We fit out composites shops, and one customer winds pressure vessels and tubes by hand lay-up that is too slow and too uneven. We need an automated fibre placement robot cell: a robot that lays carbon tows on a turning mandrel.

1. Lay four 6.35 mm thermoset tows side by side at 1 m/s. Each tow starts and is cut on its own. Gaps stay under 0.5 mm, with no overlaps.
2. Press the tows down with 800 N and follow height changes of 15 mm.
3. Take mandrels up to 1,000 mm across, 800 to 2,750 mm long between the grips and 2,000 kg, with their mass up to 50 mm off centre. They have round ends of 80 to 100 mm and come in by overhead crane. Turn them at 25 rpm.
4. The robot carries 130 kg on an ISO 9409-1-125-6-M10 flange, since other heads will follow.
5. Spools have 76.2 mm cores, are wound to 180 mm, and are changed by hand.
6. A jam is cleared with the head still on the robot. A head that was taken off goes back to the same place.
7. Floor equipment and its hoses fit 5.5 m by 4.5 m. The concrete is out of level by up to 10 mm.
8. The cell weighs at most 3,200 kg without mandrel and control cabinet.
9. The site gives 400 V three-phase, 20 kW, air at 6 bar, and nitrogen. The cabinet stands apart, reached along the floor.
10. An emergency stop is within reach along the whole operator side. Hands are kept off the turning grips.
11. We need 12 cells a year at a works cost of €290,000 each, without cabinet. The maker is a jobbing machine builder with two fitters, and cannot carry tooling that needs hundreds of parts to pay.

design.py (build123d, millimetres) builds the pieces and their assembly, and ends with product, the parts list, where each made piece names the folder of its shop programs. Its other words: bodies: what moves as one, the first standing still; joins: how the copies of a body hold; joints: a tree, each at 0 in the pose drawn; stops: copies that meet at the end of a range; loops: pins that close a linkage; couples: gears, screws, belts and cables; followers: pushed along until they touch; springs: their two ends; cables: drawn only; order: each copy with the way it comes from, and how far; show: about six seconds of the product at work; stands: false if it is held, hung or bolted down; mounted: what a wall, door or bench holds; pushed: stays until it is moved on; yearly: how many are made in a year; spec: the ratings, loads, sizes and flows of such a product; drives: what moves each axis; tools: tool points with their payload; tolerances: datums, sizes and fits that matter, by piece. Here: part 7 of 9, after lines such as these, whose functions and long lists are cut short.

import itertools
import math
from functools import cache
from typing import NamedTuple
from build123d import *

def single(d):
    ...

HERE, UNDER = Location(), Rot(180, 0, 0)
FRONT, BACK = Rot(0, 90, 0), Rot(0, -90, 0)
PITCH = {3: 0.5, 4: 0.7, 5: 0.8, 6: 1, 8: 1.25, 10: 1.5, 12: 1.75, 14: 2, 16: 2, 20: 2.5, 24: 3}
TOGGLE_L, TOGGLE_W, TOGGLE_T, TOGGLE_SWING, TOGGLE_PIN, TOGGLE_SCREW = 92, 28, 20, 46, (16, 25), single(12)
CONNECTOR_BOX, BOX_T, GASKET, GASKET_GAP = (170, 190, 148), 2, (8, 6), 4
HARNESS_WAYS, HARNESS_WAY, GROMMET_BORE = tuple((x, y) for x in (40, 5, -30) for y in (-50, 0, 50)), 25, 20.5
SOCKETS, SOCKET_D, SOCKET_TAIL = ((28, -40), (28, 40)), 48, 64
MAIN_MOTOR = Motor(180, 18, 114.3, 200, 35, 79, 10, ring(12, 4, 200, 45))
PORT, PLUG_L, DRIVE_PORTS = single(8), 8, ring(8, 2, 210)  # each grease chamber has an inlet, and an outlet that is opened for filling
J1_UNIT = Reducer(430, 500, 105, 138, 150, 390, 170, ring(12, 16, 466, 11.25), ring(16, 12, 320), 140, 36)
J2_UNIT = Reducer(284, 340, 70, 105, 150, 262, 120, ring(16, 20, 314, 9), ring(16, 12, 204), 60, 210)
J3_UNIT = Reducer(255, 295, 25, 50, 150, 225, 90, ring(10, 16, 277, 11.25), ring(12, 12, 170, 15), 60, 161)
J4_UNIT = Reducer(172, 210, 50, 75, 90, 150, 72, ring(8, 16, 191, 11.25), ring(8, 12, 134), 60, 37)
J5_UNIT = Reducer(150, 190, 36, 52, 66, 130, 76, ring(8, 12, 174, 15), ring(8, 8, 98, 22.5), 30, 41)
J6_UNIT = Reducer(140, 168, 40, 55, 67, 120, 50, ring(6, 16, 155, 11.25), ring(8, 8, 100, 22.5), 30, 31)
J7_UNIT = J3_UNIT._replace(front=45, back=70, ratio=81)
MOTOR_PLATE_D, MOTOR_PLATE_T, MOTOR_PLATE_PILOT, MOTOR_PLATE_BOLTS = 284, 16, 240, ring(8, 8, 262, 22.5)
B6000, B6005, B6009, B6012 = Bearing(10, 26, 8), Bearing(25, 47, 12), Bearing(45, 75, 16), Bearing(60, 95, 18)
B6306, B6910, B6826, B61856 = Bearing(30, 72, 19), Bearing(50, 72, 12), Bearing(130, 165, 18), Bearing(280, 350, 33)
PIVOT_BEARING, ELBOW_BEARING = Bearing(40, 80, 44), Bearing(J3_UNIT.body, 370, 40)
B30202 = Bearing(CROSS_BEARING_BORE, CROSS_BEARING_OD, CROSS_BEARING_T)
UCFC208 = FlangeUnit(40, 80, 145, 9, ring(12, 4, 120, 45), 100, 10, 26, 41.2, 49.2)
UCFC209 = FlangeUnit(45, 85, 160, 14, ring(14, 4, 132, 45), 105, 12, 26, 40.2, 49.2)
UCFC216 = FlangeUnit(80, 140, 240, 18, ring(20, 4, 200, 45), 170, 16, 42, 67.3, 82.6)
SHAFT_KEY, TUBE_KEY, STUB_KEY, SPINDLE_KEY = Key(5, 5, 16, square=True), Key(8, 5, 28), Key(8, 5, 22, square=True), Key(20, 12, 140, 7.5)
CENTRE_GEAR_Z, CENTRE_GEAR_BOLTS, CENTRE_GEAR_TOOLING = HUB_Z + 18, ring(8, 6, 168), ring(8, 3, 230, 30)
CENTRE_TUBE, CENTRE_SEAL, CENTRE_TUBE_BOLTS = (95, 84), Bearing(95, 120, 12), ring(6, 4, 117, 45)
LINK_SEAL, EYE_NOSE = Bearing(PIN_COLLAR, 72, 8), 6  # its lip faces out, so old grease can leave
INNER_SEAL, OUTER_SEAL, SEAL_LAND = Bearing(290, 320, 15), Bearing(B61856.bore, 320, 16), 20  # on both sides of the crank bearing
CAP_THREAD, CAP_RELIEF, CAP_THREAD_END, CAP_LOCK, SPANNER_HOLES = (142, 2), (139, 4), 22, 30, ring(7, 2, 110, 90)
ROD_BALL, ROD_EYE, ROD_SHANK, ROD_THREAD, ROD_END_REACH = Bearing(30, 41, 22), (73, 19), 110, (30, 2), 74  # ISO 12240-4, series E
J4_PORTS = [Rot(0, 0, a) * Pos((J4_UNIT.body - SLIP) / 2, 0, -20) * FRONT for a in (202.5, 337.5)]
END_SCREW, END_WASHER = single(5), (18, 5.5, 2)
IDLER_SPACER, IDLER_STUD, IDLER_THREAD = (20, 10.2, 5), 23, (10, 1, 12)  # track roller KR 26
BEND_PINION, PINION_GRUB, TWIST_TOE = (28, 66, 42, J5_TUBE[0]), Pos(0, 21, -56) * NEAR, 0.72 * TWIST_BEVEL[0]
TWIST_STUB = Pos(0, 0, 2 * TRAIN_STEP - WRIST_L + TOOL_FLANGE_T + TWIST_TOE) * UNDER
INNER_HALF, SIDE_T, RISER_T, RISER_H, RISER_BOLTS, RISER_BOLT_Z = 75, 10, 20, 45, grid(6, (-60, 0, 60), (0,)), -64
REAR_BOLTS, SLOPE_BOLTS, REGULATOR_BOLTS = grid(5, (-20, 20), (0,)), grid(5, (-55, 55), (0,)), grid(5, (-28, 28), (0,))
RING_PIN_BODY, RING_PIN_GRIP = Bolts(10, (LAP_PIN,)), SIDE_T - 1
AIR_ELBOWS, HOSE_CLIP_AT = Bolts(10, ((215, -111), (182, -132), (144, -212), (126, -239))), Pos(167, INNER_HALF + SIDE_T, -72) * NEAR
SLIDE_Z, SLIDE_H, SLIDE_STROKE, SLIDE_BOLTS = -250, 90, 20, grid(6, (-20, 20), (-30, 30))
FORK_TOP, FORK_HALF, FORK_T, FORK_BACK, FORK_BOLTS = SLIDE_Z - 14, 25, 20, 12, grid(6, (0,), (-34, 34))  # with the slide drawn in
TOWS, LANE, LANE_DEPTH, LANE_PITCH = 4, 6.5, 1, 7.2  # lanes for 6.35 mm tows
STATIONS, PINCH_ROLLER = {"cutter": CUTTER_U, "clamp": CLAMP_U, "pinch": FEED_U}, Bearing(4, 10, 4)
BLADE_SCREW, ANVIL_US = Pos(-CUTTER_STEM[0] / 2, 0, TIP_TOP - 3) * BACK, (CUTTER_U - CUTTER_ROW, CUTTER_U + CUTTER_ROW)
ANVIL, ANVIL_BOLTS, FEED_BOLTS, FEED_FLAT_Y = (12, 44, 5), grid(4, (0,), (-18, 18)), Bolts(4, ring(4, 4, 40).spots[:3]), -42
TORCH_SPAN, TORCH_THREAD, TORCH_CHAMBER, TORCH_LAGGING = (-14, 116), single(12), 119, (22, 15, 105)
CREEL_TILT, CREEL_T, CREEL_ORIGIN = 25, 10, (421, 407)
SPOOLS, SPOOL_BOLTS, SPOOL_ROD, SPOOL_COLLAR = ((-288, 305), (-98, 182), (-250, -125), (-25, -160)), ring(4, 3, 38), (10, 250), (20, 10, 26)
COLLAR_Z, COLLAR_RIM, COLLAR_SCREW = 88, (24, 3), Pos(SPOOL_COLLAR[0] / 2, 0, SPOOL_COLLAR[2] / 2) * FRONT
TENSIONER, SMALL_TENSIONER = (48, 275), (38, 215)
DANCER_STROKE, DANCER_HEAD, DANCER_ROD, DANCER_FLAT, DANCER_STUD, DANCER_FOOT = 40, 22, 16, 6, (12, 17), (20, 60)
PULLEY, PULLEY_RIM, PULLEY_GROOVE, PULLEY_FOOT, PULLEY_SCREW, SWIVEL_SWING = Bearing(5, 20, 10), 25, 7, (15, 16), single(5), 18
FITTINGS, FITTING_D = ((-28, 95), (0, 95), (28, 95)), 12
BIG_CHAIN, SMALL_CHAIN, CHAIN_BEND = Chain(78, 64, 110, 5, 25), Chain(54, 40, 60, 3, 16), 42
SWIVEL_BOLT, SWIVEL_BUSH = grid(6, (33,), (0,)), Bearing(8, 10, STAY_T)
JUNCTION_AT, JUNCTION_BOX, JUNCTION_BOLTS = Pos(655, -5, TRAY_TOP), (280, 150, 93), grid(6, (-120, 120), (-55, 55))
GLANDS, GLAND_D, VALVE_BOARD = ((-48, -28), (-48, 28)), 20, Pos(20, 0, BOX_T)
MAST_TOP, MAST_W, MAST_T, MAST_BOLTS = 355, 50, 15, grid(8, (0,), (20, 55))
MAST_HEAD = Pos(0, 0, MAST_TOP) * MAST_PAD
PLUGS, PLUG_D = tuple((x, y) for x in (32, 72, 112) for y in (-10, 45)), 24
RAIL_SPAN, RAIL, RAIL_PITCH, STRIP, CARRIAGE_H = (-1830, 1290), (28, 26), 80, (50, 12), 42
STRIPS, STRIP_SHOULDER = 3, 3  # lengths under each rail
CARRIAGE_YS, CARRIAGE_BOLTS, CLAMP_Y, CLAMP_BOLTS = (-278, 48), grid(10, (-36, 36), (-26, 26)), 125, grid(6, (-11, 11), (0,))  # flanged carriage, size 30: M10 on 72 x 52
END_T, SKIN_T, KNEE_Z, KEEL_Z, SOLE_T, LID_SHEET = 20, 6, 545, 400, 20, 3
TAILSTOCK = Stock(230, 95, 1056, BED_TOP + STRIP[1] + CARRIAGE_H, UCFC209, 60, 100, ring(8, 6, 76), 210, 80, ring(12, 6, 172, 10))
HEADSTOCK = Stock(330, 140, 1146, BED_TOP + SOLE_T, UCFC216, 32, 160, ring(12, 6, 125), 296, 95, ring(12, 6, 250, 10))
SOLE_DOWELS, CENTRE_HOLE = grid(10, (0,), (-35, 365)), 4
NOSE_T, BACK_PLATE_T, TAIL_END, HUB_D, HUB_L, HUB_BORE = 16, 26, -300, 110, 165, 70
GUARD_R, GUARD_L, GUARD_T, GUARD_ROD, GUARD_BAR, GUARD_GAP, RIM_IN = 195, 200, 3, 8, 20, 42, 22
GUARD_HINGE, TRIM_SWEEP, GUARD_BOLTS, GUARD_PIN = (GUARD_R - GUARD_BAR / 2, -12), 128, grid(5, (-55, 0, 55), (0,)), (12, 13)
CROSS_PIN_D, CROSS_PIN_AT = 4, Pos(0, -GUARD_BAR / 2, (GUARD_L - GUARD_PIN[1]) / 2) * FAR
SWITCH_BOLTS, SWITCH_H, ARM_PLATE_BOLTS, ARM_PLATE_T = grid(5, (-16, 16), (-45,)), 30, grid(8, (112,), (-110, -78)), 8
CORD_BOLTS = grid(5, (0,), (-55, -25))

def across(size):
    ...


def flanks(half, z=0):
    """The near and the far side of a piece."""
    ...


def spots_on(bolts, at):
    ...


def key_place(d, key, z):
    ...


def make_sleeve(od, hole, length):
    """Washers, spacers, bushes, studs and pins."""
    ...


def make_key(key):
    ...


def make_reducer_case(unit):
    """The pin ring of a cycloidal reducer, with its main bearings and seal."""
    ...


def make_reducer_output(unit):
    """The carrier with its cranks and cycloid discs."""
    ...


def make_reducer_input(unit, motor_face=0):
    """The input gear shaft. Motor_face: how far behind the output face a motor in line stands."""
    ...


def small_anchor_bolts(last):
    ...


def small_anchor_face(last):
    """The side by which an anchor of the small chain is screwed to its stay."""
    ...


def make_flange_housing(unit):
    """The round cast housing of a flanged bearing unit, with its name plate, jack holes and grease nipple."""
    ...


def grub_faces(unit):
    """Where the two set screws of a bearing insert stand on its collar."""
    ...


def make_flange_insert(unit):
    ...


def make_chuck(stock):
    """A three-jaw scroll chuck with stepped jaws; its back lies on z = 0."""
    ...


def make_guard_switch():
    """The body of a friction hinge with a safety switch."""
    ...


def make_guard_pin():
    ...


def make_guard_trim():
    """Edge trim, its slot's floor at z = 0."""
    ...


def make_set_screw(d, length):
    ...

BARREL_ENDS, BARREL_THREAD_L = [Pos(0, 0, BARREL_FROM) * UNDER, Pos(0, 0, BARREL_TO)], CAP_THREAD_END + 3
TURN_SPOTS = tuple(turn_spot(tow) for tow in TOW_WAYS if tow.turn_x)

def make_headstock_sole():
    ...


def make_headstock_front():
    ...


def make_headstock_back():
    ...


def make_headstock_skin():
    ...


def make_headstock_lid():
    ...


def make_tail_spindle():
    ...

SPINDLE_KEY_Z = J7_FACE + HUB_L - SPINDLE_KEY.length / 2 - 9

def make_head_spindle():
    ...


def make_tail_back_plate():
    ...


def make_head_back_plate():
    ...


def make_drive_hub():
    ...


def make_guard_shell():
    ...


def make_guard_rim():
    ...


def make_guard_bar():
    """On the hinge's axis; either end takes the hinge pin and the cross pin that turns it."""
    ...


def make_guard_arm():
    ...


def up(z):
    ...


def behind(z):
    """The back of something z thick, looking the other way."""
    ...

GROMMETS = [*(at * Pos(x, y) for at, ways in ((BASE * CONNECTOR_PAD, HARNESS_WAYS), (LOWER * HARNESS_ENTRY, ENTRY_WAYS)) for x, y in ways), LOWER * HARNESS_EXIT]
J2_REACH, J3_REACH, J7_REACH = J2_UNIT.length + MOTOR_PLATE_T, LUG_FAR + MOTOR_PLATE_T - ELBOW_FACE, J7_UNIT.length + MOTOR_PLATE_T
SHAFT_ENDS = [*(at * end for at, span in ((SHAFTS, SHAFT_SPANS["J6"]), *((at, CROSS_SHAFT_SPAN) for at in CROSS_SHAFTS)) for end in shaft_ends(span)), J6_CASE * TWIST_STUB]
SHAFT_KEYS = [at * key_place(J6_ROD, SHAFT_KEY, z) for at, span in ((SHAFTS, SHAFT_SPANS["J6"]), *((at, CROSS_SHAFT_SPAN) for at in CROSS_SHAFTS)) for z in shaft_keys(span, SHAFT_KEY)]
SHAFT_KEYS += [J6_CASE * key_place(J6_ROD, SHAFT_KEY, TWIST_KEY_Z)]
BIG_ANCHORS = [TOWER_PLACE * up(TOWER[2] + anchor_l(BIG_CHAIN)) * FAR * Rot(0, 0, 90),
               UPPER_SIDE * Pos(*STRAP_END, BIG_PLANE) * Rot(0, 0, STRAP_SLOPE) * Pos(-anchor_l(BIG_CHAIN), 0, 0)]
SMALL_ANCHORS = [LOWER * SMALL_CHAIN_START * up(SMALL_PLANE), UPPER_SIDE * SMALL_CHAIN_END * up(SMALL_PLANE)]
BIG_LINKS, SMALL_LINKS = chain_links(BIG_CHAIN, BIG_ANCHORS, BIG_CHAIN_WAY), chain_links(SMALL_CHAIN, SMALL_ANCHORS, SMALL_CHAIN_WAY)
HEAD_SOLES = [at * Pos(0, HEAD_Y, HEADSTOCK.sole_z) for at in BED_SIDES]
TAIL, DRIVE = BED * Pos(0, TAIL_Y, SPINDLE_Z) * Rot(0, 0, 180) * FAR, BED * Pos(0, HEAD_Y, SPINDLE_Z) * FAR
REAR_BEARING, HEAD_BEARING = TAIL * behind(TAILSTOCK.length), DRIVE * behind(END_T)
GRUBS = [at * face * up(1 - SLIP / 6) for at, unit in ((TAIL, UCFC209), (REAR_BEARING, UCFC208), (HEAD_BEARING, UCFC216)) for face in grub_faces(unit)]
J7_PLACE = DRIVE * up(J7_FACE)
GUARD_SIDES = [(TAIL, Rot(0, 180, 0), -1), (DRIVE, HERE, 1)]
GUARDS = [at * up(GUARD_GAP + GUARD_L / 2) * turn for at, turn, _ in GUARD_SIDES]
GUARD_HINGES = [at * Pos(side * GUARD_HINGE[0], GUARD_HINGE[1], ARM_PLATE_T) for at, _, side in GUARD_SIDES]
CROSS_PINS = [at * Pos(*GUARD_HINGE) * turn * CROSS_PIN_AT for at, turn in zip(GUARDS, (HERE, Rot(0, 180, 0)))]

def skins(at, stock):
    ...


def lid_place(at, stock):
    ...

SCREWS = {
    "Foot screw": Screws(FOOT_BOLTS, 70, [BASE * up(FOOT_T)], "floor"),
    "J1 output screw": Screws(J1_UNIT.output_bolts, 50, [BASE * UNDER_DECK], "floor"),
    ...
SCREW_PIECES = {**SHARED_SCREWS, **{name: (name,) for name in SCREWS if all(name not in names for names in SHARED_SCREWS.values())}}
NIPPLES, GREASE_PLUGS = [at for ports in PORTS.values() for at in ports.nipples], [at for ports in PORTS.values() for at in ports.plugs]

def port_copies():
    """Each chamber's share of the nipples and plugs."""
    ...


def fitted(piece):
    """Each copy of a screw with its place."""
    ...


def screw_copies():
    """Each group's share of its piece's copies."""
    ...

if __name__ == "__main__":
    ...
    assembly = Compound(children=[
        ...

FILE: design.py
        TAIL * make_tail_spindle(),  # Tail spindle-1
        TAIL * up(TAILSTOCK.nose_z) * make_tail_back_plate(),  # Tail back plate-1
        TAIL * up(TAILSTOCK.nose_z + BACK_PLATE_T) * make_chuck(TAILSTOCK),  # Tail chuck-1
        *[place * make_headstock_sole() for place in HEAD_SOLES],  # Headstock sole
        *[place * make_sleeve(SOLE_DOWELS.d, 0, 36) for place in [spot for at in HEAD_SOLES for spot in spots_on(SOLE_DOWELS, at * up(SOLE_T - 36))]],  # Headstock dowel
        DRIVE * up(-END_T) * make_headstock_front(),  # Headstock front-1
        DRIVE * up(-HEADSTOCK.length) * make_headstock_back(),  # Headstock back-1
        *[place * make_headstock_skin() for place in skins(DRIVE, HEADSTOCK)],  # Headstock skin
        lid_place(DRIVE, HEADSTOCK) * make_headstock_lid(),  # Headstock lid-1
        HEAD_BEARING * make_flange_housing(UCFC216),  # Head bearing housing-1
        HEAD_BEARING * make_flange_insert(UCFC216),  # Head bearing insert-1
        *[place * make_set_screw(8, 8) for place in GRUBS],  # Bearing set screw
        J7_PLACE * make_reducer_case(J7_UNIT),  # J7 reducer case-1
        J7_PLACE * make_reducer_output(J7_UNIT),  # J7 reducer output-1
        J7_PLACE * make_reducer_input(J7_UNIT, J7_REACH),  # J7 reducer input-1
        J7_PLACE * make_drive_hub(),  # Drive hub-1
        DRIVE * key_place(HUB_BORE, SPINDLE_KEY, SPINDLE_KEY_Z) * make_key(SPINDLE_KEY),  # Spindle key-1
        DRIVE * make_head_spindle(),  # Head spindle-1
        DRIVE * up(HEADSTOCK.nose_z) * make_head_back_plate(),  # Head back plate-1
        DRIVE * up(HEADSTOCK.nose_z + BACK_PLATE_T) * make_chuck(HEADSTOCK),  # Head chuck-1
        *[place * make_guard_arm() for place in [at * up(ARM_PLATE_T / 2) * turn for at, turn, _ in GUARD_SIDES]],  # Guard arm
        *[place * make_guard_switch() for place in GUARD_HINGES],  # Guard hinge
        *[place * make_guard_pin() for place in GUARD_HINGES],  # Guard pin
        *[place * make_guard_bar() for place in [at * Pos(*GUARD_HINGE) for at in GUARDS]],  # Guard bar
        *[place * make_sleeve(CROSS_PIN_D, 0, GUARD_BAR) for place in [at * UNDER for at in CROSS_PINS]],  # Guard cross pin
        *[place * make_guard_rim() for place in [at * up(z) for at in GUARDS for z in across(GUARD_L - 2 * RIM_IN)]],  # Guard rim
        *[place * make_guard_shell() for place in GUARDS],  # Guard shell
        *[place * make_guard_trim() for place in [at * end for at in GUARDS for end in (up(-GUARD_L / 2) * Rot(0, 0, 180 - TRIM_SWEEP), up(GUARD_L / 2) * Rot(0, 180, 0))]],  # Guard trim
        *[place * screw for place, screw in fitted("Foot screw")],  # Foot screw
        *[place * screw for place, screw in fitted("J1 output screw")],  # J1 output screw
        *[place * screw for place, screw in fitted("Centre tube screw")],  # Centre tube screw
        *[place * screw for place, screw in fitted("Earth screw")],  # Earth screw
        *[place * screw for place, screw in fitted("Lid screw")],  # Lid screw
        *[place * screw for place, screw in fitted("Board screw")],  # Board screw
        *[place * screw for place, screw in fitted("Stop screw")],  # Stop screw
        *[place * screw for place, screw in fitted("Cradle screw")],  # Cradle screw
        *[place * screw for place, screw in fitted("Sensor screw")],  # Sensor screw
        *[place * screw for place, screw in fitted("Centre gear screw")],  # Centre gear screw
        *[place * screw for place, screw in fitted("J1 case screw")],  # J1 case screw
        *[place * screw for place, screw in fitted("Main motor screw")],  # Main motor screw
        *[place * screw for place, screw in fitted("Tower cap screw")],  # Tower cap screw
        *[place * screw for place, screw in fitted("Bracket screw")],  # Bracket screw
        *[place * screw for place, screw in fitted("Flag screw")],  # Flag screw
        *[place * screw for place, screw in fitted("Small plate screw")],  # Small plate screw
        *[place * screw for place, screw in fitted("Bearing cover screw")],  # Bearing cover screw
        *[place * screw for place, screw in fitted("J2 case screw")],  # J2 case screw
        *[place * screw for place, screw in fitted("Motor plate screw")],  # Motor plate screw
        *[place * screw for place, screw in fitted("Pin screw")],  # Pin screw
        *[place * screw for place, screw in fitted("Dress pack screw")],  # Dress pack screw
        *[place * screw for place, screw in fitted("J2 output screw")],  # J2 output screw
        *[place * screw for place, screw in fitted("Crank screw")],  # Crank screw
        *[place * screw for place, screw in fitted("Crank post screw")],  # Crank post screw
        *[place * screw for place, screw in fitted("Elbow bearing screw")],  # Elbow bearing screw
        *[place * screw for place, screw in fitted("Hatch screw")],  # Hatch screw
        *[place * screw for place, screw in fitted("Barrel screw")],  # Barrel screw
        *[place * screw for place, screw in fitted("Piston screw")],  # Piston screw
        *[place * screw for place, screw in fitted("J3 case screw")],  # J3 case screw
        *[place * screw for place, screw in fitted("J3 output screw")],  # J3 output screw
        *[place * screw for place, screw in fitted("Bridge screw")],  # Bridge screw
        *[place * screw for place, screw in fitted("J4 case screw")],  # J4 case screw
        *[place * screw for place, screw in fitted("Tray screw")],  # Tray screw
        *[place * screw for place, screw in fitted("Post screw")],  # Post screw
        *[place * screw for place, screw in fitted("Strap screw")],  # Strap screw
        *[place * screw for place, screw in fitted("Upper chain screw")],  # Upper chain screw
        *[place * screw for place, screw in fitted("Forearm screw")],  # Forearm screw
        *[place * screw for place, screw in fitted("J5 output screw")],  # J5 output screw
        *[place * screw for place, screw in fitted("Cover screw")],  # Cover screw
        *[place * screw for place, screw in fitted("J6 case screw")],  # J6 case screw
        *[place * screw for place, screw in fitted("Tool screw")],  # Tool screw
        *[place * screw for place, screw in fitted("Head screw")],  # Head screw
        *[place * screw for place, screw in fitted("Mount screw")],  # Mount screw
        *[place * screw for place, screw in fitted("Head frame screw")],  # Head frame screw
        *[place * screw for place, screw in fitted("Chute lid screw")],  # Chute lid screw
        *[place * screw for place, screw in fitted("Plunger block screw")],  # Plunger block screw
        *[place * screw for place, screw in fitted("Cooler screw")],  # Cooler screw
        *[place * screw for place, screw in fitted("Valve screw")],  # Valve screw
        *[place * screw for place, screw in fitted("Strut screw")],  # Strut screw
        *[place * screw for place, screw in fitted("Spool brake screw")],  # Spool brake screw
        *[place * screw for place, screw in fitted("IO block screw")],  # IO block screw
        *[place * screw for place, screw in fitted("Rail screw")],  # Rail screw
        *[place * screw for place, screw in fitted("Headstock screw")],  # Headstock screw
        *[place * screw for place, screw in fitted("Head bearing screw")],  # Head bearing screw
        *[place * screw for place, screw in fitted("J7 case screw")],  # J7 case screw
        *[place * screw for place, screw in fitted("Cord switch screw")],  # Cord switch screw
        *[place * screw for place, screw in fitted("Hub screw")],  # Hub screw
        *[place * screw for place, screw in fitted("Head nose screw")],  # Head nose screw
        *[place * screw for place, screw in fitted("Chuck screw")],  # Chuck screw
        *[place * screw for place, screw in fitted("Tail nose screw")],  # Tail nose screw
        *[place * screw for place, screw in fitted("Carriage screw")],  # Carriage screw
        *[place * screw for place, screw in fitted("Rail clamp screw")],  # Rail clamp screw
        *[place * screw for place, screw in fitted("Tail bearing screw")],  # Tail bearing screw
        *[place * screw for place, screw in fitted("Guard arm screw")],  # Guard arm screw
        *[place * screw for place, screw in fitted("Guard hinge screw")],  # Guard hinge screw
        *[place * screw for place, screw in fitted("Guard screw")],  # Guard screw
    ])


# ---------------------------------------------------------------- The product: pieces

IRON, CAST_ALU, ALU, SHEET_ALU, SHEET = "ductile iron", "aluminium A356", "aluminium 6061-T6", "aluminium 5052-H32", "steel DC01"
S235, S355, C45, ALLOY, GEAR = "mild steel S235", "structural steel S355", "steel C45", "alloy steel 42CrMo4", "case-hardening steel 16MnCr5"
STAINLESS, TOOL, SPRING, LEAF, BRASS, CLEAR_PC, FR4 = "stainless steel 304", "tool steel O1", "spring steel", "stainless spring steel 301", "brass C360", "PC", "FR4"
CREAM, GREY, PALE, NAVY, BLACK = "#e4e5c8 paint", "#6b6d69 paint", "#cfd0c8 paint", "#101a2a paint", "#17181a paint"
KHAKI, SILVER, HARD = "#a89d78 anodised aluminium", "anodised aluminium", "#55574f anodised aluminium"
BRIGHT, BLACKENED, STEEL, BARE, GREEN, YELLOW, BLACK_PLASTIC = "zinc steel", "blackened steel", "steel", None, "green plastic", "#e6cf1c plastic", "#1b1c20 plastic"

MAIN_SERVO = "AC servo motor 5 kW 400 V, 32 N m up to 1500 rpm, 80 N m peak, 4000 rpm at most, with 24 V brake and absolute encoder"
WRIST_SERVO = "AC servo motor 2.5 kW 400 V, 8 N m up to 3000 rpm, 20 N m peak, 4500 rpm at most, with 24 V brake and absolute encoder"
FEED_UNIT, SPOOL_UNIT = "planetary gear motor 24 V 60 W, 1 N m, 600 rpm, with encoder", "magnetic particle brake 24 V 5 W, 0.5 N m"
SLIDE_UNIT, PLUNGER_UNIT = "guided air cylinder 50 x 20, spring return, with position switch", "four-lane flat air cylinder 24 x 6.1, spring return, 5 mm stroke"
CUTTER_UNIT = "four-lane flat air cylinder 40 x 12, spring return, 5 mm stroke"
DANCER_UNIT, SMALL_DANCER_UNIT = (f"air dancer {d} x {length}, {DANCER_STROKE} mm stroke, non-rotating rod, with flanged roller, padded" for d, length in (TENSIONER, SMALL_TENSIONER))
SWIVEL_UNIT, BLOCK_UNIT, PILLAR_UNIT = (f"flanged ball-bearing guide pulley {PULLEY.od} x {PULLEY_GROOVE}, non-stick, {mount}" for mount in ("in a swivel fork", "in a fixed fork", "on a pillar"))
NIP_UNIT, GUIDE_UNIT = "ball-bearing roller 38 x 30, silicone tyre", "ball-bearing roller 32 x 32, non-stick tyre with four grooves"
TAPER_BEARING = f"taper roller bearing 30202, {B30202.bore} x {B30202.od} x {B30202.width}"
CUTTER_VALVES, PINCH_VALVES = "manifold with 8 solenoid valves, 24 V 1 W", "manifold with 4 solenoid valves, 24 V 1 W"
ROD_END, TRACK_ROLLER, VORTEX_TUBE = "rod end SA 30 ES, M30 x 2, 110 kN", "needle track roller KR 26, M10 x 1", "vortex tube cooler, lagged"
BOOM_UNIT, GUIDE, GUARD_UNIT = "glass-fibre hose boom with rubber-sprung mount", "profile rail guide, size 30, flanged carriage", "torque hinge 8 N m with safety switch, 2 NC"


def made(material, finish, *names, **more):
    return {name: {"folder": name.lower().replace(" ", "_"), "material": material, **({"finish": finish} if finish else {}), **more} for name in names}


def bought(name, finish=None, grams=None, threads=None, **more):
    return {key: value for key, value in {"bought": name, "finish": finish, "grams": grams, "threads": threads, **more}.items() if value}


def point(at):
    return [round(v, 4) for v in at.position]


def axis(at):
    return [round(v, 8) for v in Plane(at).z_dir]


def threads(bolts, depth, at=HERE, male=False, pitch=None):
    return [{"male": male, "d": bolts.d, "pitch": pitch or PITCH[bolts.d], "from": point(spot), "to": point(spot * up(-depth))} for spot in spots_on(bolts, at)]


def reducer(unit, grams, holes=None, finish=STEEL):
    return bought(f"cycloidal reducer {unit.flange} mm, {unit.ratio}:1, with main bearings and seals", finish, grams, holes)


def bearing(kind, size):
    return bought(f"{kind}, {size.bore} x {size.od} x {size.width}", STEEL, round(0.0022 * (size.od ** 2 - size.bore ** 2) * size.width))


def shaft_seal(size, grams):
    return bought(f"radial shaft seal {size.bore} x {size.od} x {size.width}", "black rubber", grams, material="rubber NBR")


def pillar(length):
    return bought(f"hexagon spacer M6 x {length}", "zinc steel", round(0.66 * length), threads(single(6), 12, male=True) + threads(single(6), 12, up(length)))


def bulkhead_fitting(name, d, length, finish, grams):
    return bought(name, finish, grams, threads(single(d), length, male=True, pitch=1.5))


def grub_threads(unit):
    return [hole for face in grub_faces(unit) for hole in threads(single(8), 7, face)]


def panel_nut(d):
    return bought(f"panel nut M{d} x 1.5", "nickel", round(d * 0.6), threads(single(d), 5, up(5), pitch=1.5))


# Cap screws are of class 12.9, set with thread locker; the flanges and plugs of the grease chambers are closed with liquid sealant
PIECES = {
    **made(S235, BLACK, "Drip tray", "Sleeper"),
    **made(S235, BRIGHT, "Floor plate"),
    **made(IRON, CREAM, "Base", "Turret", "Lower arm", "Rear link", "Elbow lever", "Upper arm", "Wrist body"),
    **made(ALU, HARD, "Centre tube", "Chute", "Creel plate"),
    **made(SHEET, CREAM, "Connector box", "Hatch"),
    **made(FR4, GREEN, "Battery board", "Valve board"),
    **made(S235, CREAM, "Arm tray", "Bulkhead", "Mast", "Lower stay"),
    **made(GEAR, BARE, "Centre gear", "J1 pinion", "Long pinion", "Short pinion", "J4 gear", "J5 gear", "J6 gear", "Train gear", "Idler gear"),
    **made(CAST_ALU, CREAM, "Chain tower", "Forearm", "Wrist housing"),
    **made(SHEET_ALU, BARE, "Rating plate"),
    **made(S355, CREAM, "Stop block", "Stop lever", "Stop cradle", "Link bracket", "Crank disc", "Conduit post", "Chain strap", "Upper stay"),
    **made(S355, CREAM, "Balancer barrel", threads=[thread for end in BARREL_ENDS for thread in threads(single(CAP_THREAD[0]), BARREL_THREAD_L, end, pitch=CAP_THREAD[1])]),
    **made(S355, CREAM, "Rear cap", "Front cap", threads=threads(single(CAP_THREAD[0]), CAP_THREAD_END - CAP_RELIEF[1], up(CAP_THREAD_END), True, CAP_THREAD[1])),
    **made(ALU, BLACK, "Motor plate"),
    **made(ALLOY, BARE, "Link pin"),
    **made(ALLOY, CREAM, "Balancer post", "Crank post"),
    **made(C45, BLACKENED, "Retainer", "Pilot ring", "Tail back plate", "Drive hub", "Head spindle", "Head back plate"),
    **made(C45, "chrome", "Balancer rod"),
    **made(S355, BARE, "Piston", "J4 tube", "J5 tube"),
    **made(SPRING, BLACKENED, "Balancer spring", "Inner spring"),
    **made(ALU, BARE, "Bearing bridge", "Neck spacer"),
    **made(ALU, CREAM, "Bearing cover", "Wrist motor plate", "Wrist cap", "Keyhole cover"),
    **made(C45, BARE, "J6 rod", "Bevel spacer", "Bearing sleeve", "Cross shaft", "Tool flange"),
    **made(ALU, SILVER, "Adapter plate", "Rear plate", "Slope plate", "Bottom plate", "Roller fork", "Spool hub", "Thick post", "Thin post", "Guard bar"),
    **made(ALU, KHAKI, "Mount plate", "Riser", "Side plate", "Near cheek", "Far cheek", "Cranked arm", "Brace", "Strut"),
    **made(TOOL, BARE, "Blade"),
    **made(BRASS, BARE, "Anvil"),
    **made(STAINLESS, BARE, "Chute lid", "Clamp pad", "Feed roller", "Guide axle", "Torch rod", "Torch tube", "Spool star", "Guard rim"),
    **made(ALLOY, "chrome", "Spool rod"),
    **made(LEAF, BARE, "Core spring"),
    **made(SHEET_ALU, SILVER, "Fitting plate"),
    **made(S355, BLACK, "Creel bracket"),
    **made(SHEET, PALE, "Junction box", "Junction lid"),
    **made(S235, GREY, "Bed beam", "Cross member", "Gusset", "Jack plate", "Stop lug", "Rail strip", "Headstock pad", "Cord post", "Tailstock sole",
           "Tailstock front", "Tailstock back", "Tailstock skin", "Key holder", "Headstock sole", "Headstock front", "Headstock back",
           "Headstock skin", "Guard arm"),
    **made(SHEET, NAVY, "Tailstock lid", "Headstock lid"),
    **made(ALLOY, BLACKENED, "Tail spindle"),
    **made(CLEAR_PC, "clear", "Guard shell"),
    "Arm anchor": bought("ROD M20x78"),
    "Arm anchor washer": bought("ISO7089 M20"),
    "Arm anchor nut": bought("ISO4032 M20"),
    "Box pillar": pillar(CONNECTOR_BOX[2] + GASKET_GAP - BOX_T),
    "Earth lug": bought("toothed ring lug M6, for 10 mm2", "nickel", 0.7),
    "Harness socket": bulkhead_fitting("keyed harness connector, 600 V 40 A, 48 poles", SOCKET_D, 18, BLACK_PLASTIC, 450),
    "Socket nut": panel_nut(SOCKET_D),
    "Supply coupling": bulkhead_fitting("bulkhead coupling, 8 mm tube, 10 bar", FITTING_D, 30, "nickel", 60),
    "Coupling nut": panel_nut(FITTING_D),
    "Grommet": bought("sleeve grommet 25 x 20 x 32", "black rubber", 8, material="rubber NBR"),
    "Box gasket": bought("self-adhesive sponge strip 8 x 6, 0.7 m", "black rubber", 5, material="foam"),
    "Lid gasket": bought("self-adhesive sponge strip 8 x 6, 0.85 m", "black rubber", 6, material="foam"),
    "Base dowel": bought("ISO2338 16x60"),
    "Toggle washer": bought("ISO7089 M16"),
    "Toggle shim": bought("shim DIN 988 16 x 22 x 1.8", STEEL, 2.5),
    "Toggle screw": bought("shoulder screw 16 x 25, M12, ISO 7379", BLACKENED, 90, threads(TOGGLE_SCREW, 18, male=True)),
    "Bracket dowel": bought("ISO2338 12x60"),
    "Crank bearing inner ring": bearing("ball bearing 61856", B61856),
    "Crank bearing outer ring": bearing("ball bearing 61856", B61856),
    "Inner crank seal": shaft_seal(INNER_SEAL, 280),
    "Outer crank seal": shaft_seal(OUTER_SEAL, 360),
    "Board standoff": bought("STANDOFF M3x14"),
    "Limit switch": bought("inductive switch for the reference mark of J1, 8 mm range, 24 V 0.2 A", "#e4e5c8 plastic", 90),
    "J1 reducer output": reducer(J1_UNIT, 46000, threads(J1_UNIT.output_bolts, 34)),
    "J1 reducer case": reducer(J1_UNIT, 28000),
    "J1 reducer input": reducer(J1_UNIT, 6000, threads(CENTRE_GEAR_BOLTS, 13, behind(J1_UNIT.length + 6))),
    "Centre bearing inner ring": bearing("ball bearing 6826", B6826),
    "Centre bearing outer ring": bearing("ball bearing 6826", B6826),
    "Centre seal": shaft_seal(CENTRE_SEAL, 60),
    "Main motor case": bought(MAIN_SERVO, BLACK, 15000),
    "Main motor brake": bought(MAIN_SERVO, BLACK, 2200),
    "Main motor encoder": bought(MAIN_SERVO, BLACK, 600),
    "Main motor rotor": bought(MAIN_SERVO, STEEL, 6200),
    "Harness clamp": bought("split cable clamp, rubber-lined, 78 x 44", BLACK_PLASTIC, 90),
    "Eye bolt": bought("lifting eye bolt DIN 580 M16", CREAM, 280, threads(single(16), 27, male=True)),
    "Grease nipple": bought("grease nipple DIN 71412 M8", "zinc steel", 6, threads(PORT, 8, male=True)),
    "J2 reducer case": reducer(J2_UNIT, 24000, threads(J2_UNIT.case_bolts, 35, behind(J2_UNIT.back)) + threads(MOTOR_PLATE_BOLTS, 20, behind(J2_UNIT.length))),
    "J2 reducer output": reducer(J2_UNIT, 34000, threads(J2_UNIT.output_bolts, 34)),
    "J2 reducer input": reducer(J2_UNIT, 2200),
    "Lamp base": bought("warning lamp, LED 24 V 2 W", CREAM, 50),
    "Lamp lens": bought("warning lamp, LED 24 V 2 W", "#ffd21e plastic", 30),
    "Buffer": bought("stop buffer 32 x 24, M8", "#d9c48a plastic", 40, threads(single(8), 12, male=True)),
    "Link bearing outer ring": bearing("double-row taper roller bearing", PIVOT_BEARING),
    "Link bearing inner ring": bearing("double-row taper roller bearing", PIVOT_BEARING),
    "Link cap": bought("end cap EC 80 x 8", "#1b1c20 rubber", 50, material="rubber NBR"),
    "Link seal": shaft_seal(LINK_SEAL, 20),
    "Rod end": bought(ROD_END, "zinc steel", 800, threads(single(ROD_THREAD[0]), ROD_SHANK - ROD_END_REACH, Pos(ROD_END_REACH, 0, 0) * BACK, True, ROD_THREAD[1])),
    "Rod end ball": bought(ROD_END, STEEL, 90),
    "Rod bush": bought("sintered bronze bush 40 x 46 x 30", "bronze", 85),
    "Elbow bearing outer ring": bearing("crossed roller bearing with mounting holes", ELBOW_BEARING),
    "Elbow bearing inner ring": bearing("crossed roller bearing with mounting holes", ELBOW_BEARING),
    "J3 reducer case": reducer(J3_UNIT, 16000, finish=CREAM),
    "J3 reducer output": reducer(J3_UNIT, 27000),
    "J3 reducer input": reducer(J3_UNIT, 3200),
    "J4 bearing outer ring": bearing("ball bearing 6012", B6012),
    "J4 bearing inner ring": bearing("ball bearing 6012", B6012),
    "J5 bearing outer ring": bearing("ball bearing 6009", B6009),
    "J5 bearing inner ring": bearing("ball bearing 6009", B6009),
    "J6 bearing outer ring": bearing("sealed ball bearing 6005", B6005),
    "J6 bearing inner ring": bearing("sealed ball bearing 6005", B6005),
    "Bridge spacer": bought("spacer sleeve 12 x 6.4 x 25", "zinc steel", 16),
    "Bridge dowel": bought("ISO2338 8x50"),
    "Plate dowel": bought("ISO2338 8x24"),
    "Wrist motor case": bought(WRIST_SERVO, BLACK, 6200),
    "Wrist motor brake": bought(WRIST_SERVO, BLACK, 1100),
    "Wrist motor encoder": bought(WRIST_SERVO, BLACK, 500),
    "Wrist motor rotor": bought(WRIST_SERVO, STEEL, 2700),
    "Tube key": bought("parallel key DIN 6885-3 A 8 x 5 x 28", STEEL, 8),
    "Shaft key": bought("parallel key DIN 6885 B 5 x 5 x 16", STEEL, 3),
    "Bend key": bought("parallel key DIN 6885-3 B 8 x 5 x 22", STEEL, 7),
    "Shaft bush": bought("sintered bronze bush 15 x 19 x 20", "bronze", 15),
    "Middle bush": bought("sintered bronze bush 15 x 18 x 20", "bronze", 11),
    "J4 reducer case": reducer(J4_UNIT, 4800, [hole for at in J4_PORTS for hole in threads(PORT, PLUG_L, at)], CREAM),
    "J4 reducer output": reducer(J4_UNIT, 7000, threads(J4_UNIT.output_bolts, 18)),
    "J4 reducer input": reducer(J4_UNIT, 1000),
    "Neck bearing outer ring": bearing("sealed ball bearing 6306", B6306),
    "Neck bearing inner ring": bearing("sealed ball bearing 6306", B6306),
    "Trunnion bearing outer ring": bearing("sealed ball bearing 6910", B6910),
    "Trunnion bearing inner ring": bearing("sealed ball bearing 6910", B6910),
    "Bend bevel": bought("spiral bevel gearbox set, 1:1, module 3, 18 teeth", STEEL, 190),
    "Bend pinion": bought("spiral bevel gearbox set, 1:1, module 3, 18 teeth", STEEL, 280, threads(single(5), 6, PINION_GRUB)),
    "Pinion set screw": bought("ISO4026 M5x6"),
    "Bend shim": bought("shim DIN 988 30 x 42 x 1", STEEL, 5),
    "End washer": bought("washer DIN 440 5.5 x 18 x 2", "zinc steel", 3.6),
    "End screw": bought("ISO7380 M5x12", BLACKENED),
    "Grease plug": bought("ISO4026 M8x8", BLACKENED),
    "Idler spacer": bought("spacer ring 20 x 10.2 x 5", STEEL, 9),
    "Twist bevel": bought("spiral bevel gearbox set, 1:1, module 2, 18 teeth", STEEL, 55),
    "J5 reducer output": reducer(J5_UNIT, 3800),
    "J5 reducer case": reducer(J5_UNIT, 2700, finish=CREAM),
    "J5 reducer input": reducer(J5_UNIT, 450),
    "Cross bearing outer ring": bought(TAPER_BEARING, "ground steel", 16, material="bearing steel 100Cr6"),
    "Cross bearing inner ring": bought(TAPER_BEARING, "ground steel", 34, material="bearing steel 100Cr6 ring and rollers, pressed steel cage"),
    "Shim": bought("shim DIN 988 15 x 21 x 1", STEEL, 1.3),

    "Idler stud": bought(TRACK_ROLLER, STEEL, 40, threads(single(IDLER_THREAD[0]), IDLER_THREAD[2], up(IDLER_THREAD[2] - IDLER_STUD), True, IDLER_THREAD[1])),
    "Idler ring": bought(TRACK_ROLLER, STEEL, 30),
    "J6 reducer case": reducer(J6_UNIT, 2000, finish=CREAM),
    "J6 reducer output": reducer(J6_UNIT, 3400, threads(J6_UNIT.output_bolts, 18)),
    "J6 reducer input": reducer(J6_UNIT, 380, threads(END_SCREW, 12, TWIST_STUB)),
    "Tool dowel": bought("ISO2338 10x24"),
    "Head dowel": bought("ISO2338 6x24"),
    "Ring pin": bought("indexing plunger M10 with 6 mm pin, pull ring and rest position", "stainless steel", 14, threads(single(RING_PIN_BODY.d), RING_PIN_GRIP, male=True)),
    "Short ring pin": bought("quick-release pin 6 x 10 with spring ball detent and pull ring", "stainless steel", 9),
    "Air elbow": bought("push-in elbow M10 for 6 mm tube", "nickel", 22, threads(single(AIR_ELBOWS.d), 8, male=True)),
    "Hose clip": bought("P-clip 18 x 12, M5", "zinc steel", 12),
    "Regulator": bought("proportional air regulator, 0 to 6 bar, 24 V 3 W", "aluminium", 350, threads(REGULATOR_BOLTS, 12, UNDER)),
    "Slide body": bought(SLIDE_UNIT, "aluminium", 1700, [hole for face in flanks(INNER_HALF, SLIDE_H / 2) for hole in threads(SLIDE_BOLTS, 12, face)]),
    "Slide rods": bought(SLIDE_UNIT, STEEL, 900, threads(FORK_BOLTS, 12, up(FORK_TOP - SLIDE_Z) * UNDER)),
    "Roller axle": bought("ISO2338 8x50"),
    "Roller core": bought(NIP_UNIT, STEEL, 30),
    "Roller tyre": bought(NIP_UNIT, "#6fae3c plastic", 45),
    "Cutter block": bought(CUTTER_UNIT, "aluminium", 420),
    "Cutter plunger": bought(CUTTER_UNIT, STEEL, 45, threads(single(3), 7, BLADE_SCREW)),
    "Blade screw": bought("ISO4026 M3x6"),
    "Plunger block": bought(PLUNGER_UNIT, "aluminium", 150),
    "Plunger": bought(PLUNGER_UNIT, STEEL, 18),
    "Pinch plunger": bought(PLUNGER_UNIT, STEEL, 19),
    "Pinch roller": bought(PLUNGER_UNIT, STEEL, 2),
    "Feed motor": bought(FEED_UNIT, BLACK, 850, threads(FEED_BOLTS, 10)),
    "Feed motor shaft": bought(FEED_UNIT, STEEL, 30),
    "Feed set screw": bought("ISO4026 M4x6"),
    "Feed bearing outer ring": bearing("sealed ball bearing 6000", B6000),
    "Feed bearing inner ring": bearing("sealed ball bearing 6000", B6000),
    "Guide core": bought(GUIDE_UNIT, STEEL, 30),
    "Guide tyre": bought(GUIDE_UNIT, BLACK_PLASTIC, 25),
    "Shaft support": bought("shaft support SK8, slit clamp with its screw", "aluminium", 24),
    "Torch element": bought("nitrogen heater cartridge, 230 V 1000 W, with thermocouple and thermal cut-out", "stainless steel", 70, threads(TORCH_THREAD, 12, UNDER, male=True)),
    "Torch lagging": bought("clip-on lagging 16 x 22 x 90, ceramic fibre in a sprung stainless jacket", "stainless steel", 25),
    "Torch set screw": bought("ISO4026 M5x6"),
    "Cooler": bought(VORTEX_TUBE, "#3530b0 plastic", 300),
    "Cooler nozzle": bought(VORTEX_TUBE, "stainless steel", 120),
    "Cutter valve bank": bought(CUTTER_VALVES, "aluminium", 300),
    "Cutter valve coils": bought(CUTTER_VALVES, "#5a1620 plastic", 100),
    "Pinch valve bank": bought(PINCH_VALVES, "aluminium", 170),
    "Pinch valve coils": bought(PINCH_VALVES, "#5a1620 plastic", 50),
    "Spool brake": bought(SPOOL_UNIT, BLACK, 550, threads(SPOOL_BOLTS, 10)),
    "Spool brake rotor": bought(SPOOL_UNIT, STEEL, 190),
    "Spool collar": bought("flanged shaft collar 10 x 24 x 26, tapped M5", "stainless steel", 45, threads(single(5), 5, COLLAR_SCREW)),
    "Collar screw": bought("ISO4026 M5x6"),
    "Tensioner": bought(DANCER_UNIT, YELLOW, 480, threads(single(DANCER_STUD[0]), DANCER_STUD[1], male=True, pitch=1.5)),
    "Tensioner head": bought(DANCER_UNIT, "stainless steel", 60),
    "Tensioner roller": bought(DANCER_UNIT, STEEL, 8),
    "Small tensioner": bought(SMALL_DANCER_UNIT, YELLOW, 270, threads(single(DANCER_STUD[0]), DANCER_STUD[1], male=True, pitch=1.5)),
    "Small tensioner head": bought(SMALL_DANCER_UNIT, "stainless steel", 60),
    "Small tensioner roller": bought(SMALL_DANCER_UNIT, STEEL, 8),
    "Tensioner nut": panel_nut(DANCER_STUD[0]),
    "Swivel base": bought(SWIVEL_UNIT, "aluminium", 10, threads(PULLEY_SCREW, 12, UNDER)),
    "Swivel fork": bought(SWIVEL_UNIT, "aluminium", 10),
    "Swivel pulley": bought(SWIVEL_UNIT, STEEL, 8),
    "Pulley block": bought(BLOCK_UNIT, "aluminium", 17, threads(PULLEY_SCREW, 12, UNDER)),
    "Block pulley": bought(BLOCK_UNIT, STEEL, 8),
    "Pulley pillar": bought(PILLAR_UNIT, STEEL, 23, threads(PULLEY_SCREW, CREEL_T, male=True)),
    "Lane pulley": bought(PILLAR_UNIT, STEEL, 8),
    "Gas fitting": bulkhead_fitting("bulkhead coupling, 8 mm tube, 10 bar", FITTING_D, 30, "nickel", 60),
    "Fitting nut": panel_nut(FITTING_D),
    "IO block": bought("distributor, 8 x M12 of two channels and M23 trunk of 19 poles, 24 V 12 A", YELLOW, 380),
    "Junction pillar": pillar(JUNCTION_BOX[2] + GASKET_GAP - BOX_T),
    "Gland": bulkhead_fitting("cable gland M20 x 1.5, clamps 7 to 13 mm", GLAND_D, 10, BLACK_PLASTIC, 15),
    "Gland nut": panel_nut(GLAND_D),
    "Plug": bulkhead_fitting("keyed bulkhead connector M24, 250 V 16 A or 10 bar", PLUG_D, 28, BLACK_PLASTIC, 110),
    "Plug nut": panel_nut(PLUG_D),
    "Sensor block": bought("distributor for spare sensors, 3 x M12, 24 V", YELLOW, 110),
    "Sensor plug": bought("rectangular connector, size 6B, 6 poles", "grey plastic", 260),
    "Boom mount": bought(BOOM_UNIT, BLACK, 3800, threads(MAST_BOLTS, 20, MAST_HEAD)),
    "Boom": bought(BOOM_UNIT, BLACK_PLASTIC, 1700),
    "Big chain foot": bought("cable chain end bracket with pins, 64 x 110", BLACK_PLASTIC, 320),
    "Big chain link": bought("cable chain link 64 x 110, pitch 78", BLACK_PLASTIC, 170),
    "Big chain head": bought("cable chain end bracket with holes, 64 x 110", BLACK_PLASTIC, 320),
    "Small chain foot": bought("cable chain end bracket with pins and brass inserts, 40 x 60", BLACK_PLASTIC, 50, threads(small_anchor_bolts(False), 10, small_anchor_face(False))),
    "Small chain link": bought("cable chain link 40 x 60, pitch 54", BLACK_PLASTIC, 40),
    "Small chain head": bought("cable chain end bracket with holes and a brass insert, 40 x 60", BLACK_PLASTIC, 50, threads(small_anchor_bolts(True), 10, small_anchor_face(True))),
    "Swivel bush": bought("sintered bronze bush 8 x 10 x 6", "bronze", 1.2),
    "Swivel screw": bought("shoulder screw 8 x 6, M6, DIN 923", BLACKENED, 8, threads(single(SWIVEL_BOLT.d), 9, male=True)),
    "Conduit holder": bought("flanged holder for corrugated conduit, size 70", BLACK_PLASTIC, 160),
    "Bed anchor": bought("ROD M16x68"),
    "Bed anchor washer": bought("ISO7089 M16"),
    "Bed anchor nut": bought("ISO4032 M16"),
    "Jack stud": bought("ROD M20x200"),
    "Jack nut": bought("ISO4032 M20"),
    "Lock nut": bought("ISO4032 M20"),
    "Cord switch": bought("pull-cord emergency stop switch, 2 NC, 24 V 2 A", YELLOW, 380, threads(CORD_BOLTS, 12, UNDER * Rot(0, 0, 180))),
    "Rail": bought(GUIDE, STEEL, 14000),
    "Carriage": bought(GUIDE, STEEL, 1100, threads(CARRIAGE_BOLTS, 16, up(CARRIAGE_H))),
    "Rail clamp": bought("hand-lever rail clamp, size 30, 2000 N", BLACK, 650, threads(CLAMP_BOLTS, 12, up(CARRIAGE_H))),
    "Chuck key": bought("chuck key, 12 mm square", STEEL, 650),
    "Tail bearing housing": bought("round flange bearing unit UCFC 209", BLACK, 1900),
    "Tail bearing insert": bought("round flange bearing unit UCFC 209", BLACKENED, 700, grub_threads(UCFC209)),
    "Rear bearing housing": bought("round flange bearing unit UCFC 208", BLACK, 1400),
    "Rear bearing insert": bought("round flange bearing unit UCFC 208", BLACKENED, 640, grub_threads(UCFC208)),
    "Headstock dowel": bought("ISO2338 10x36"),
    "Tail chuck": bought("three-jaw scroll chuck, 210 mm", STEEL, 19000, threads(TAILSTOCK.chuck_bolts, 24, UNDER)),
    "Head bearing housing": bought("round flange bearing unit UCFC 216", BLACK, 6200),
    "Head bearing insert": bought("round flange bearing unit UCFC 216", BLACKENED, 2800, grub_threads(UCFC216)),
    "Bearing set screw": bought("ISO4026 M8x8"),
    "J7 reducer case": reducer(J7_UNIT, 20000, [hole for bolts in (MAIN_MOTOR.bolts, DRIVE_PORTS) for hole in threads(bolts, MOTOR_PLATE_T, behind(J7_REACH))], BLACK),
    "J7 reducer output": reducer(J7_UNIT, 27000, threads(J7_UNIT.output_bolts, 26)),
    "J7 reducer input": reducer(J7_UNIT, 2200),
    "Spindle key": bought("parallel key DIN 6885 A 20 x 12 x 140", STEEL, 255),
    "Head chuck": bought("three-jaw scroll chuck, 296 mm", STEEL, 44000, threads(HEADSTOCK.chuck_bolts, 24, UNDER)),
    "Guard hinge": bought(GUARD_UNIT, "grey plastic", 320),
    "Guard pin": bought(GUARD_UNIT, STEEL, 55),
    "Guard cross pin": bought("ISO2338 4x20"),
    "Guard trim": bought("clip-on edge trim for 3 mm sheet", "#f0401a plastic", 90),
    **{piece: bought(f"ISO4762 M{SCREWS[name].bolts.d}x{SCREWS[name].length}", BLACKENED) for piece, (name, *_) in SCREW_PIECES.items()}}

COUNTS = {
    "Arm anchor": 4, "Arm anchor washer": 4, "Arm anchor nut": 4, "Box pillar": 4, "Earth lug": 3, "Harness socket": 2, "Socket nut": 2,
    "Board standoff": 8, "Main motor case": 4, "Main motor brake": 4, "Main motor encoder": 4, "Main motor rotor": 4, "Eye bolt": 2,
    "Grease nipple": len(NIPPLES), "Rating plate": 2, "Motor plate": 2, "Link pin": 2, "Bearing cover": 2, "Link seal": 2, "Retainer": 6, "Link bearing outer ring": 2,
    "Link bearing inner ring": 2, "Link cap": 2, "Rod end": 2, "Rod end ball": 2, "Bridge spacer": 4, "Wrist motor case": 3, "Wrist motor brake": 3,
    "Wrist motor encoder": 3, "Wrist motor rotor": 3, "Short pinion": 2, "Tube key": 4, "Shaft key": len(SHAFT_KEYS), "Shaft bush": 2,
    "Twist bevel": 4, "Bearing sleeve": 2, "Cross bearing outer ring": 4, "Cross bearing inner ring": 4, "Cross shaft": 2, "Shim": 6, "Train gear": 2,
    "Riser": 2, "Side plate": 2, "Plunger block": 2, "Plunger": 4, "Pinch plunger": 4, "Pinch roller": 4, "Blade": 4, "Clamp pad": 4, "Guide axle": 2,
    "Guide core": 2, "Guide tyre": 2, "Shaft support": 2, "Cranked arm": 2, "Spool brake": 4, "Spool brake rotor": 4, "Spool rod": 4,
    "Spool collar": 4, "Collar screw": 4, "Thick post": 2, "Thin post": 2, "Small tensioner": 3, "Small tensioner head": 3, "Gas fitting": 3,
    "Fitting nut": 3, "Junction pillar": 4, "Gland": 2, "Gland nut": 2, "Plug": 6, "Plug nut": 6, "Big chain link": 25, "Small chain link": 16,
    "Conduit holder": 2, "Sleeper": 4, "Bed anchor": 8, "Bed anchor washer": 8, "Bed anchor nut": 8, "Jack stud": 8, "Jack nut": 8, "Lock nut": 8,
    "Bed beam": 2, "Cross member": 4, "Gusset": 16, "Jack plate": 8, "Stop lug": 4, "Rail strip": 2 * STRIPS, "Headstock pad": 2, "Cord post": 2,
    "Cord switch": 2, "Rail": 2, "Carriage": 4, "Tailstock sole": 2, "Tailstock skin": 2, "Headstock dowel": 4,
    "Headstock sole": 2, "Headstock skin": 2, "Bearing set screw": 6, "Guard arm": 2, "Guard hinge": 2, "Guard pin": 2, "Guard bar": 2,
    "Guard cross pin": 2, "Guard rim": 4, "Guard shell": 2, "Guard trim": 4,
    "Head dowel": 2, "Ring pin": 2, "Short ring pin": 4, "Air elbow": 4, "Anvil": 2, "Cutter plunger": 4, "Blade screw": 4, "Brace": 3, "Spool star": 4, "Small tensioner roller": 3,
    "Base dowel": 2, "Grommet": len(GROMMETS), "Supply coupling": 3, "Coupling nut": 3, "Bracket dowel": 2, "Bridge dowel": 2, "Plate dowel": 2,
    "Spool hub": TOWS, "Core spring": TOWS, "Tensioner nut": TOWS, "Swivel base": TOWS, "Swivel fork": TOWS, "Swivel pulley": TOWS,
    "Pulley block": TOWS, "Block pulley": TOWS, "Pulley pillar": len(TURN_SPOTS), "Lane pulley": len(TURN_SPOTS),
    "End washer": len(SHAFT_ENDS), "End screw": len(SHAFT_ENDS), "Grease plug": len(GREASE_PLUGS)}
COPIES = {**{name: [f"{name}-{k + 1}" for k in range(COUNTS.get(name, 1))] for name in PIECES}, **dict(screw_copies()), **dict(port_copies())}


def every(*names):
    """All copies of each piece or group of screws named; a copy's own name stands for itself."""
    return [copy for name in names for copy in COPIES.get(name, [name])]


def numbered(names, k):
    return [f"{name}-{k}" for name in names]


# ---------------------------------------------------------------- Bodies and joints

LANES = range(1, TOWS + 1)
LANE_JOINTS, LANE_PLUNGERS = [f"{name} {k}" for name in STATIONS for k in LANES], every("Cutter plunger", "Plunger", "Pinch plunger")
LANE_BLOCKS, LANE_FORCES = every("Cutter block", "Plunger block"), (275, 80, 80)  # 480 and 146 mm2 at 6 bar, less the spring; a tow takes about 200 N to cut
DANCER_PARTS = list(zip(*(every(f"Tensioner{part}", f"Small tensioner{part}") for part in ("", " head", " roller"))))
CHAINS = [("Big chain link", "turret", "upper arm", BIG_LINKS, BIG_ANCHORS),
          ("Small chain link", "lower arm", "small chain end", SMALL_LINKS, SMALL_ANCHORS)]

BASE_GROMMETS, ARM_GROMMETS = every("Grommet")[:len(HARNESS_WAYS)], every("Grommet")[len(HARNESS_WAYS):]


def end_fixings(*numbers):
    return [copy for k in numbers for copy in numbered(("End washer", "End screw"), k)]


BODIES = {
    "floor": ["Drip tray", "Floor plate", "Arm anchor", "Arm anchor washer", "Arm anchor nut", "Base", "Centre tube", "Box pillar", "Earth lug-1",
        "Earth lug-2", "Base dowel", *BASE_GROMMETS, "Box gasket", "Supply coupling", "Coupling nut", "Toggle washer", "Toggle shim", "Toggle screw", "Headstock dowel",
        "Connector box", "Harness socket", "Socket nut", "Board standoff-1", "Board standoff-2", "Board standoff-3", "Board standoff-4",
        "Battery board", "Stop cradle", "J1 reducer output", "Main motor case-4", "Main motor brake-4", "Main motor encoder-4",
        "Sleeper", "Bed anchor", "Bed anchor washer", "Bed anchor nut", "Jack stud", "Jack nut", "Lock nut", "Bed beam", "Cross member", "Gusset",
        "Jack plate", "Stop lug", "Rail strip", "Headstock pad", "Cord post", "Cord switch", "Rail", "Headstock sole", "Headstock front",
        "Headstock back", "Headstock skin", "Headstock lid", "Head bearing housing", "J7 reducer case", "Guard arm-2", "Guard hinge-2"],
    "upper arm": ["Board standoff-5", "Board standoff-6", "Board standoff-7", "Board standoff-8", "J3 reducer output", "Upper arm",
        "J4 bearing outer ring", "J5 bearing outer ring", "J6 bearing outer ring", "Bridge spacer", "Bearing bridge", "Wrist motor plate",
        "Wrist motor case", "Wrist motor brake", "Wrist motor encoder", "J4 reducer case", "Arm tray", "Junction box", "Junction pillar",
        "Valve board", "Junction lid", "Gland", "Gland nut", "Conduit post", "Bulkhead", "Plug", "Plug nut", "Mast", "Boom mount", "Boom",
        "Chain strap", "Upper stay", "Big chain head", "Swivel bush", "Conduit holder-1", "Bridge dowel", "Plate dowel", "Lid gasket", "Sensor block", "Sensor plug"],
    "turret": ["J1 reducer case", "Centre bearing outer ring", "Centre seal", "Turret", "Main motor case-1", "Main motor case-2",
        "Main motor brake-1", "Main motor brake-2", "Main motor encoder-1", "Main motor encoder-2", "Harness clamp", "Chain tower", "Eye bolt",
        "Rating plate-1", "Link bracket", "J2 reducer case", "Motor plate-1", "Link pin-1", "Balancer post-1", "Retainer-1",
        "Retainer-2", "Retainer-5", "Link bearing inner ring-1", "Rod end ball-1", "Big chain foot", "Stop block", "Limit switch", "Bracket dowel",
        "Crank bearing outer ring", "Bearing cover", "Inner crank seal", "Outer crank seal"],
    "stop lever": ["Stop lever"],
    "J1 input": ["J1 reducer input", "Centre gear", "Centre bearing inner ring"],
    "lever": ["Main motor case-3", "Main motor brake-3", "Main motor encoder-3", "Motor plate-2", "Link pin-2", "Retainer-3", "Retainer-4",
        "Link bearing inner ring-2", "Elbow bearing inner ring", "Elbow lever", "J3 reducer case"],
    "J1 rotor": ["Main motor rotor-1", "J1 pinion"],
    "J2 rotor": ["Main motor rotor-2", "J2 reducer input"],
    "J3 rotor": ["Main motor rotor-3", "J3 reducer input"],
    "J7 rotor": ["Main motor rotor-4", "J7 reducer input"],
    "lower arm": ["Rating plate-2", "J2 reducer output", "Lower arm", "Hatch", "Lamp base", "Lamp lens", "Buffer", "Crank disc", "Crank post",
        "Retainer-6", "Rod end ball-2", "Elbow bearing outer ring", "Lower stay", "Small chain foot", "Crank bearing inner ring", "Earth lug-3", *ARM_GROMMETS],
    "rear link": ["Rear link", "Link bearing outer ring", "Link cap", "Link seal"],
    "balancer": ["Rod end-1", "Balancer barrel", "Rear cap", "Front cap", "Rod bush", "Balancer spring", "Inner spring"],
    "balancer rod": ["Rod end-2", "Balancer rod", "Piston"],
    "J4 shaft": ["J4 bearing inner ring", "J4 gear", "J4 tube", "Tube key-1", "Tube key-2", "J4 reducer input"],
    "J5 shaft": ["J5 bearing inner ring", "J5 gear", "J5 tube", "Tube key-3", "Tube key-4", "Shaft bush", "Middle bush", "Neck bearing inner ring",
        "Bevel spacer", "Bend pinion", "Pinion set screw"],
    "J6 shaft": ["J6 bearing inner ring", "J6 gear", "J6 rod", "Shaft key-1", "Shaft key-2", "Twist bevel-1", "Shim-5", *end_fixings(1, 2)],
    "J4 rotor": ["Wrist motor rotor-1", "Long pinion"],
    "J5 rotor": ["Wrist motor rotor-2", "Short pinion-1"],
    "J6 rotor": ["Wrist motor rotor-3", "Short pinion-2"],
    "upper cross shaft": ["Shaft key-3", "Shaft key-4", "Twist bevel-2", "Cross bearing inner ring-1", "Cross bearing inner ring-2", "Cross shaft-1",
        "Shim-1", "Shim-2", "Train gear-1", *end_fixings(3, 4)],
    "lower cross shaft": ["Shaft key-5", "Shaft key-6", "Twist bevel-3", "Cross bearing inner ring-3", "Cross bearing inner ring-4", "Cross shaft-2",
        "Shim-3", "Shim-4", "Train gear-2", *end_fixings(5, 6)],
    "forearm": ["J4 reducer output", "Forearm", "Wrist body", "Neck bearing outer ring", "Neck spacer", "Trunnion bearing outer ring",
        "J5 reducer output"],
    "wrist": ["Trunnion bearing inner ring", "J5 reducer case", "Wrist housing", "Wrist cap", "Bearing sleeve", "Cross bearing outer ring",
        "Idler stud", "Idler spacer", "Keyhole cover", "J6 reducer case"],
    "J5 input": ["Bend bevel", "Bend shim", "Bend key", "J5 reducer input"],
    "J6 input": ["Twist bevel-4", "Shim-6", "Shaft key-7", "J6 reducer input", *end_fixings(7)],
    "idler": ["Idler ring", "Idler gear"],
    "head": ["J6 reducer output", "Tool flange", "Pilot ring", "Tool dowel", "Adapter plate", "Mount plate", "Riser", "Side plate", "Near cheek",
        "Far cheek", "Rear plate", "Slope plate", "Regulator", "Slide body", "Chute", "Anvil", "Chute lid", "Plunger block", "Feed motor",
        "Feed bearing outer ring", "Guide axle", "Guide core", "Shaft support", "Torch rod", "Torch tube", "Torch element", "Torch set screw",
        "Cooler", "Cooler nozzle", "Cutter valve bank", "Cutter valve coils", "Pinch valve bank", "Pinch valve coils", "Cranked arm", "Brace",
        "Strut", "Creel plate", "Spool brake", "Thick post", "Thin post", "Tensioner", "Small tensioner", "Cutter block", "Torch lagging",
        "Tensioner nut", "Swivel base", "Pulley block", "Pulley pillar", "Short ring pin",
        "Head dowel", "Bottom plate", "Ring pin", "Air elbow", "Hose clip", "Fitting plate", "Gas fitting", "Fitting nut", "IO block", "Creel bracket", "Conduit holder-2"],
    "fork": ["Slide rods", "Roller fork", "Roller axle", "Roller core"],
    "compaction roller": ["Roller tyre"],
    "feed roller": ["Feed motor shaft", "Feed roller", "Feed set screw", "Feed bearing inner ring"],
    "chute guide": ["Guide tyre-1"],
    "creel guide": ["Guide tyre-2"],
    "small chain end": ["Small chain head", "Swivel screw"],
    "tailstock": ["Carriage", "Rail clamp", "Tailstock sole", "Tailstock front", "Tailstock back", "Tailstock skin", "Tailstock lid", "Key holder",
        "Chuck key", "Tail bearing housing", "Rear bearing housing", "Guard arm-1", "Guard hinge-1"],
    "tail spindle": ["Tail bearing insert", "Rear bearing insert", "Tail spindle", "Tail back plate", "Tail chuck", "Bearing set screw-1", "Bearing set screw-2",
        "Bearing set screw-3", "Bearing set screw-4"],
    "spindle": ["Head bearing insert", "Bearing set screw-5", "Bearing set screw-6", "J7 reducer output", "Drive hub", "Spindle key", "Head spindle",
        "Head back plate", "Head chuck"],
    "tail guard": ["Guard pin-1", "Guard bar-1", "Guard cross pin-1", "Guard rim-1", "Guard rim-2", "Guard shell-1", "Guard trim-1", "Guard trim-2"],
    "head guard": ["Guard pin-2", "Guard bar-2", "Guard cross pin-2", "Guard rim-3", "Guard rim-4", "Guard shell-2", "Guard trim-3", "Guard trim-4"],
    **{f"cutter {k}": numbered(("Cutter plunger", "Blade", "Blade screw"), k) for k in LANES},
    **{f"clamp {k}": numbered(("Plunger", "Clamp pad"), k) for k in LANES},
    **{f"pinch {k}": [f"Pinch plunger-{k}"] for k in LANES},
    **{f"pinch roller {k}": [f"Pinch roller-{k}"] for k in LANES},
    **{f"spool {k}": numbered(("Spool brake rotor", "Spool rod", "Spool star", "Spool hub", "Core spring", "Spool collar", "Collar screw"), k) for k in LANES},
    **{f"dancer {k}": [head] for k, (_, head, _) in zip(LANES, DANCER_PARTS)},
    **{f"dancer roller {k}": [roller] for k, (_, _, roller) in zip(LANES, DANCER_PARTS)},
    **{copy.lower().replace("-", " "): [copy] for copy in every("Swivel fork", "Swivel pulley", "Block pulley", "Lane pulley")},
    **{f"{name.lower()} {k}": [f"{name}-{k}"] for name, _, _, links, _ in CHAINS for k in range(1, len(links) + 1)}}


def joint(kind, moves, on, at, span=None, name=None, **more):
    return {"name": name or moves, "type": kind, "on": on, "moves": moves, "at": point(at), "axis": axis(at), **({"range": list(span)} if span else {}), **more}


def about(pose, low, high):
    return low - pose, high - pose


def chain_joints(name, start, end, links, anchors, from_head=False):
    """The hinges from one anchor on; a loop closes the chain's other end."""
    bodies, frames = [start, *(f"{name.lower()} {k}" for k in range(1, len(links) + 1)), end], [anchors[0], *links, anchors[1]]
    pairs = [(k + 1, k) for k in range(len(links), 0, -1)] if from_head else [(k, k + 1) for k in range(len(links) + 1)]
    return [joint("hinge", bodies[moves], bodies[on], frames[max(on, moves)], about(bend, -CHAIN_BEND, CHAIN_BEND), limp=True)
            for on, moves in pairs for bend in [round((frames[on].inverse() * frames[moves]).orientation.Z)]]
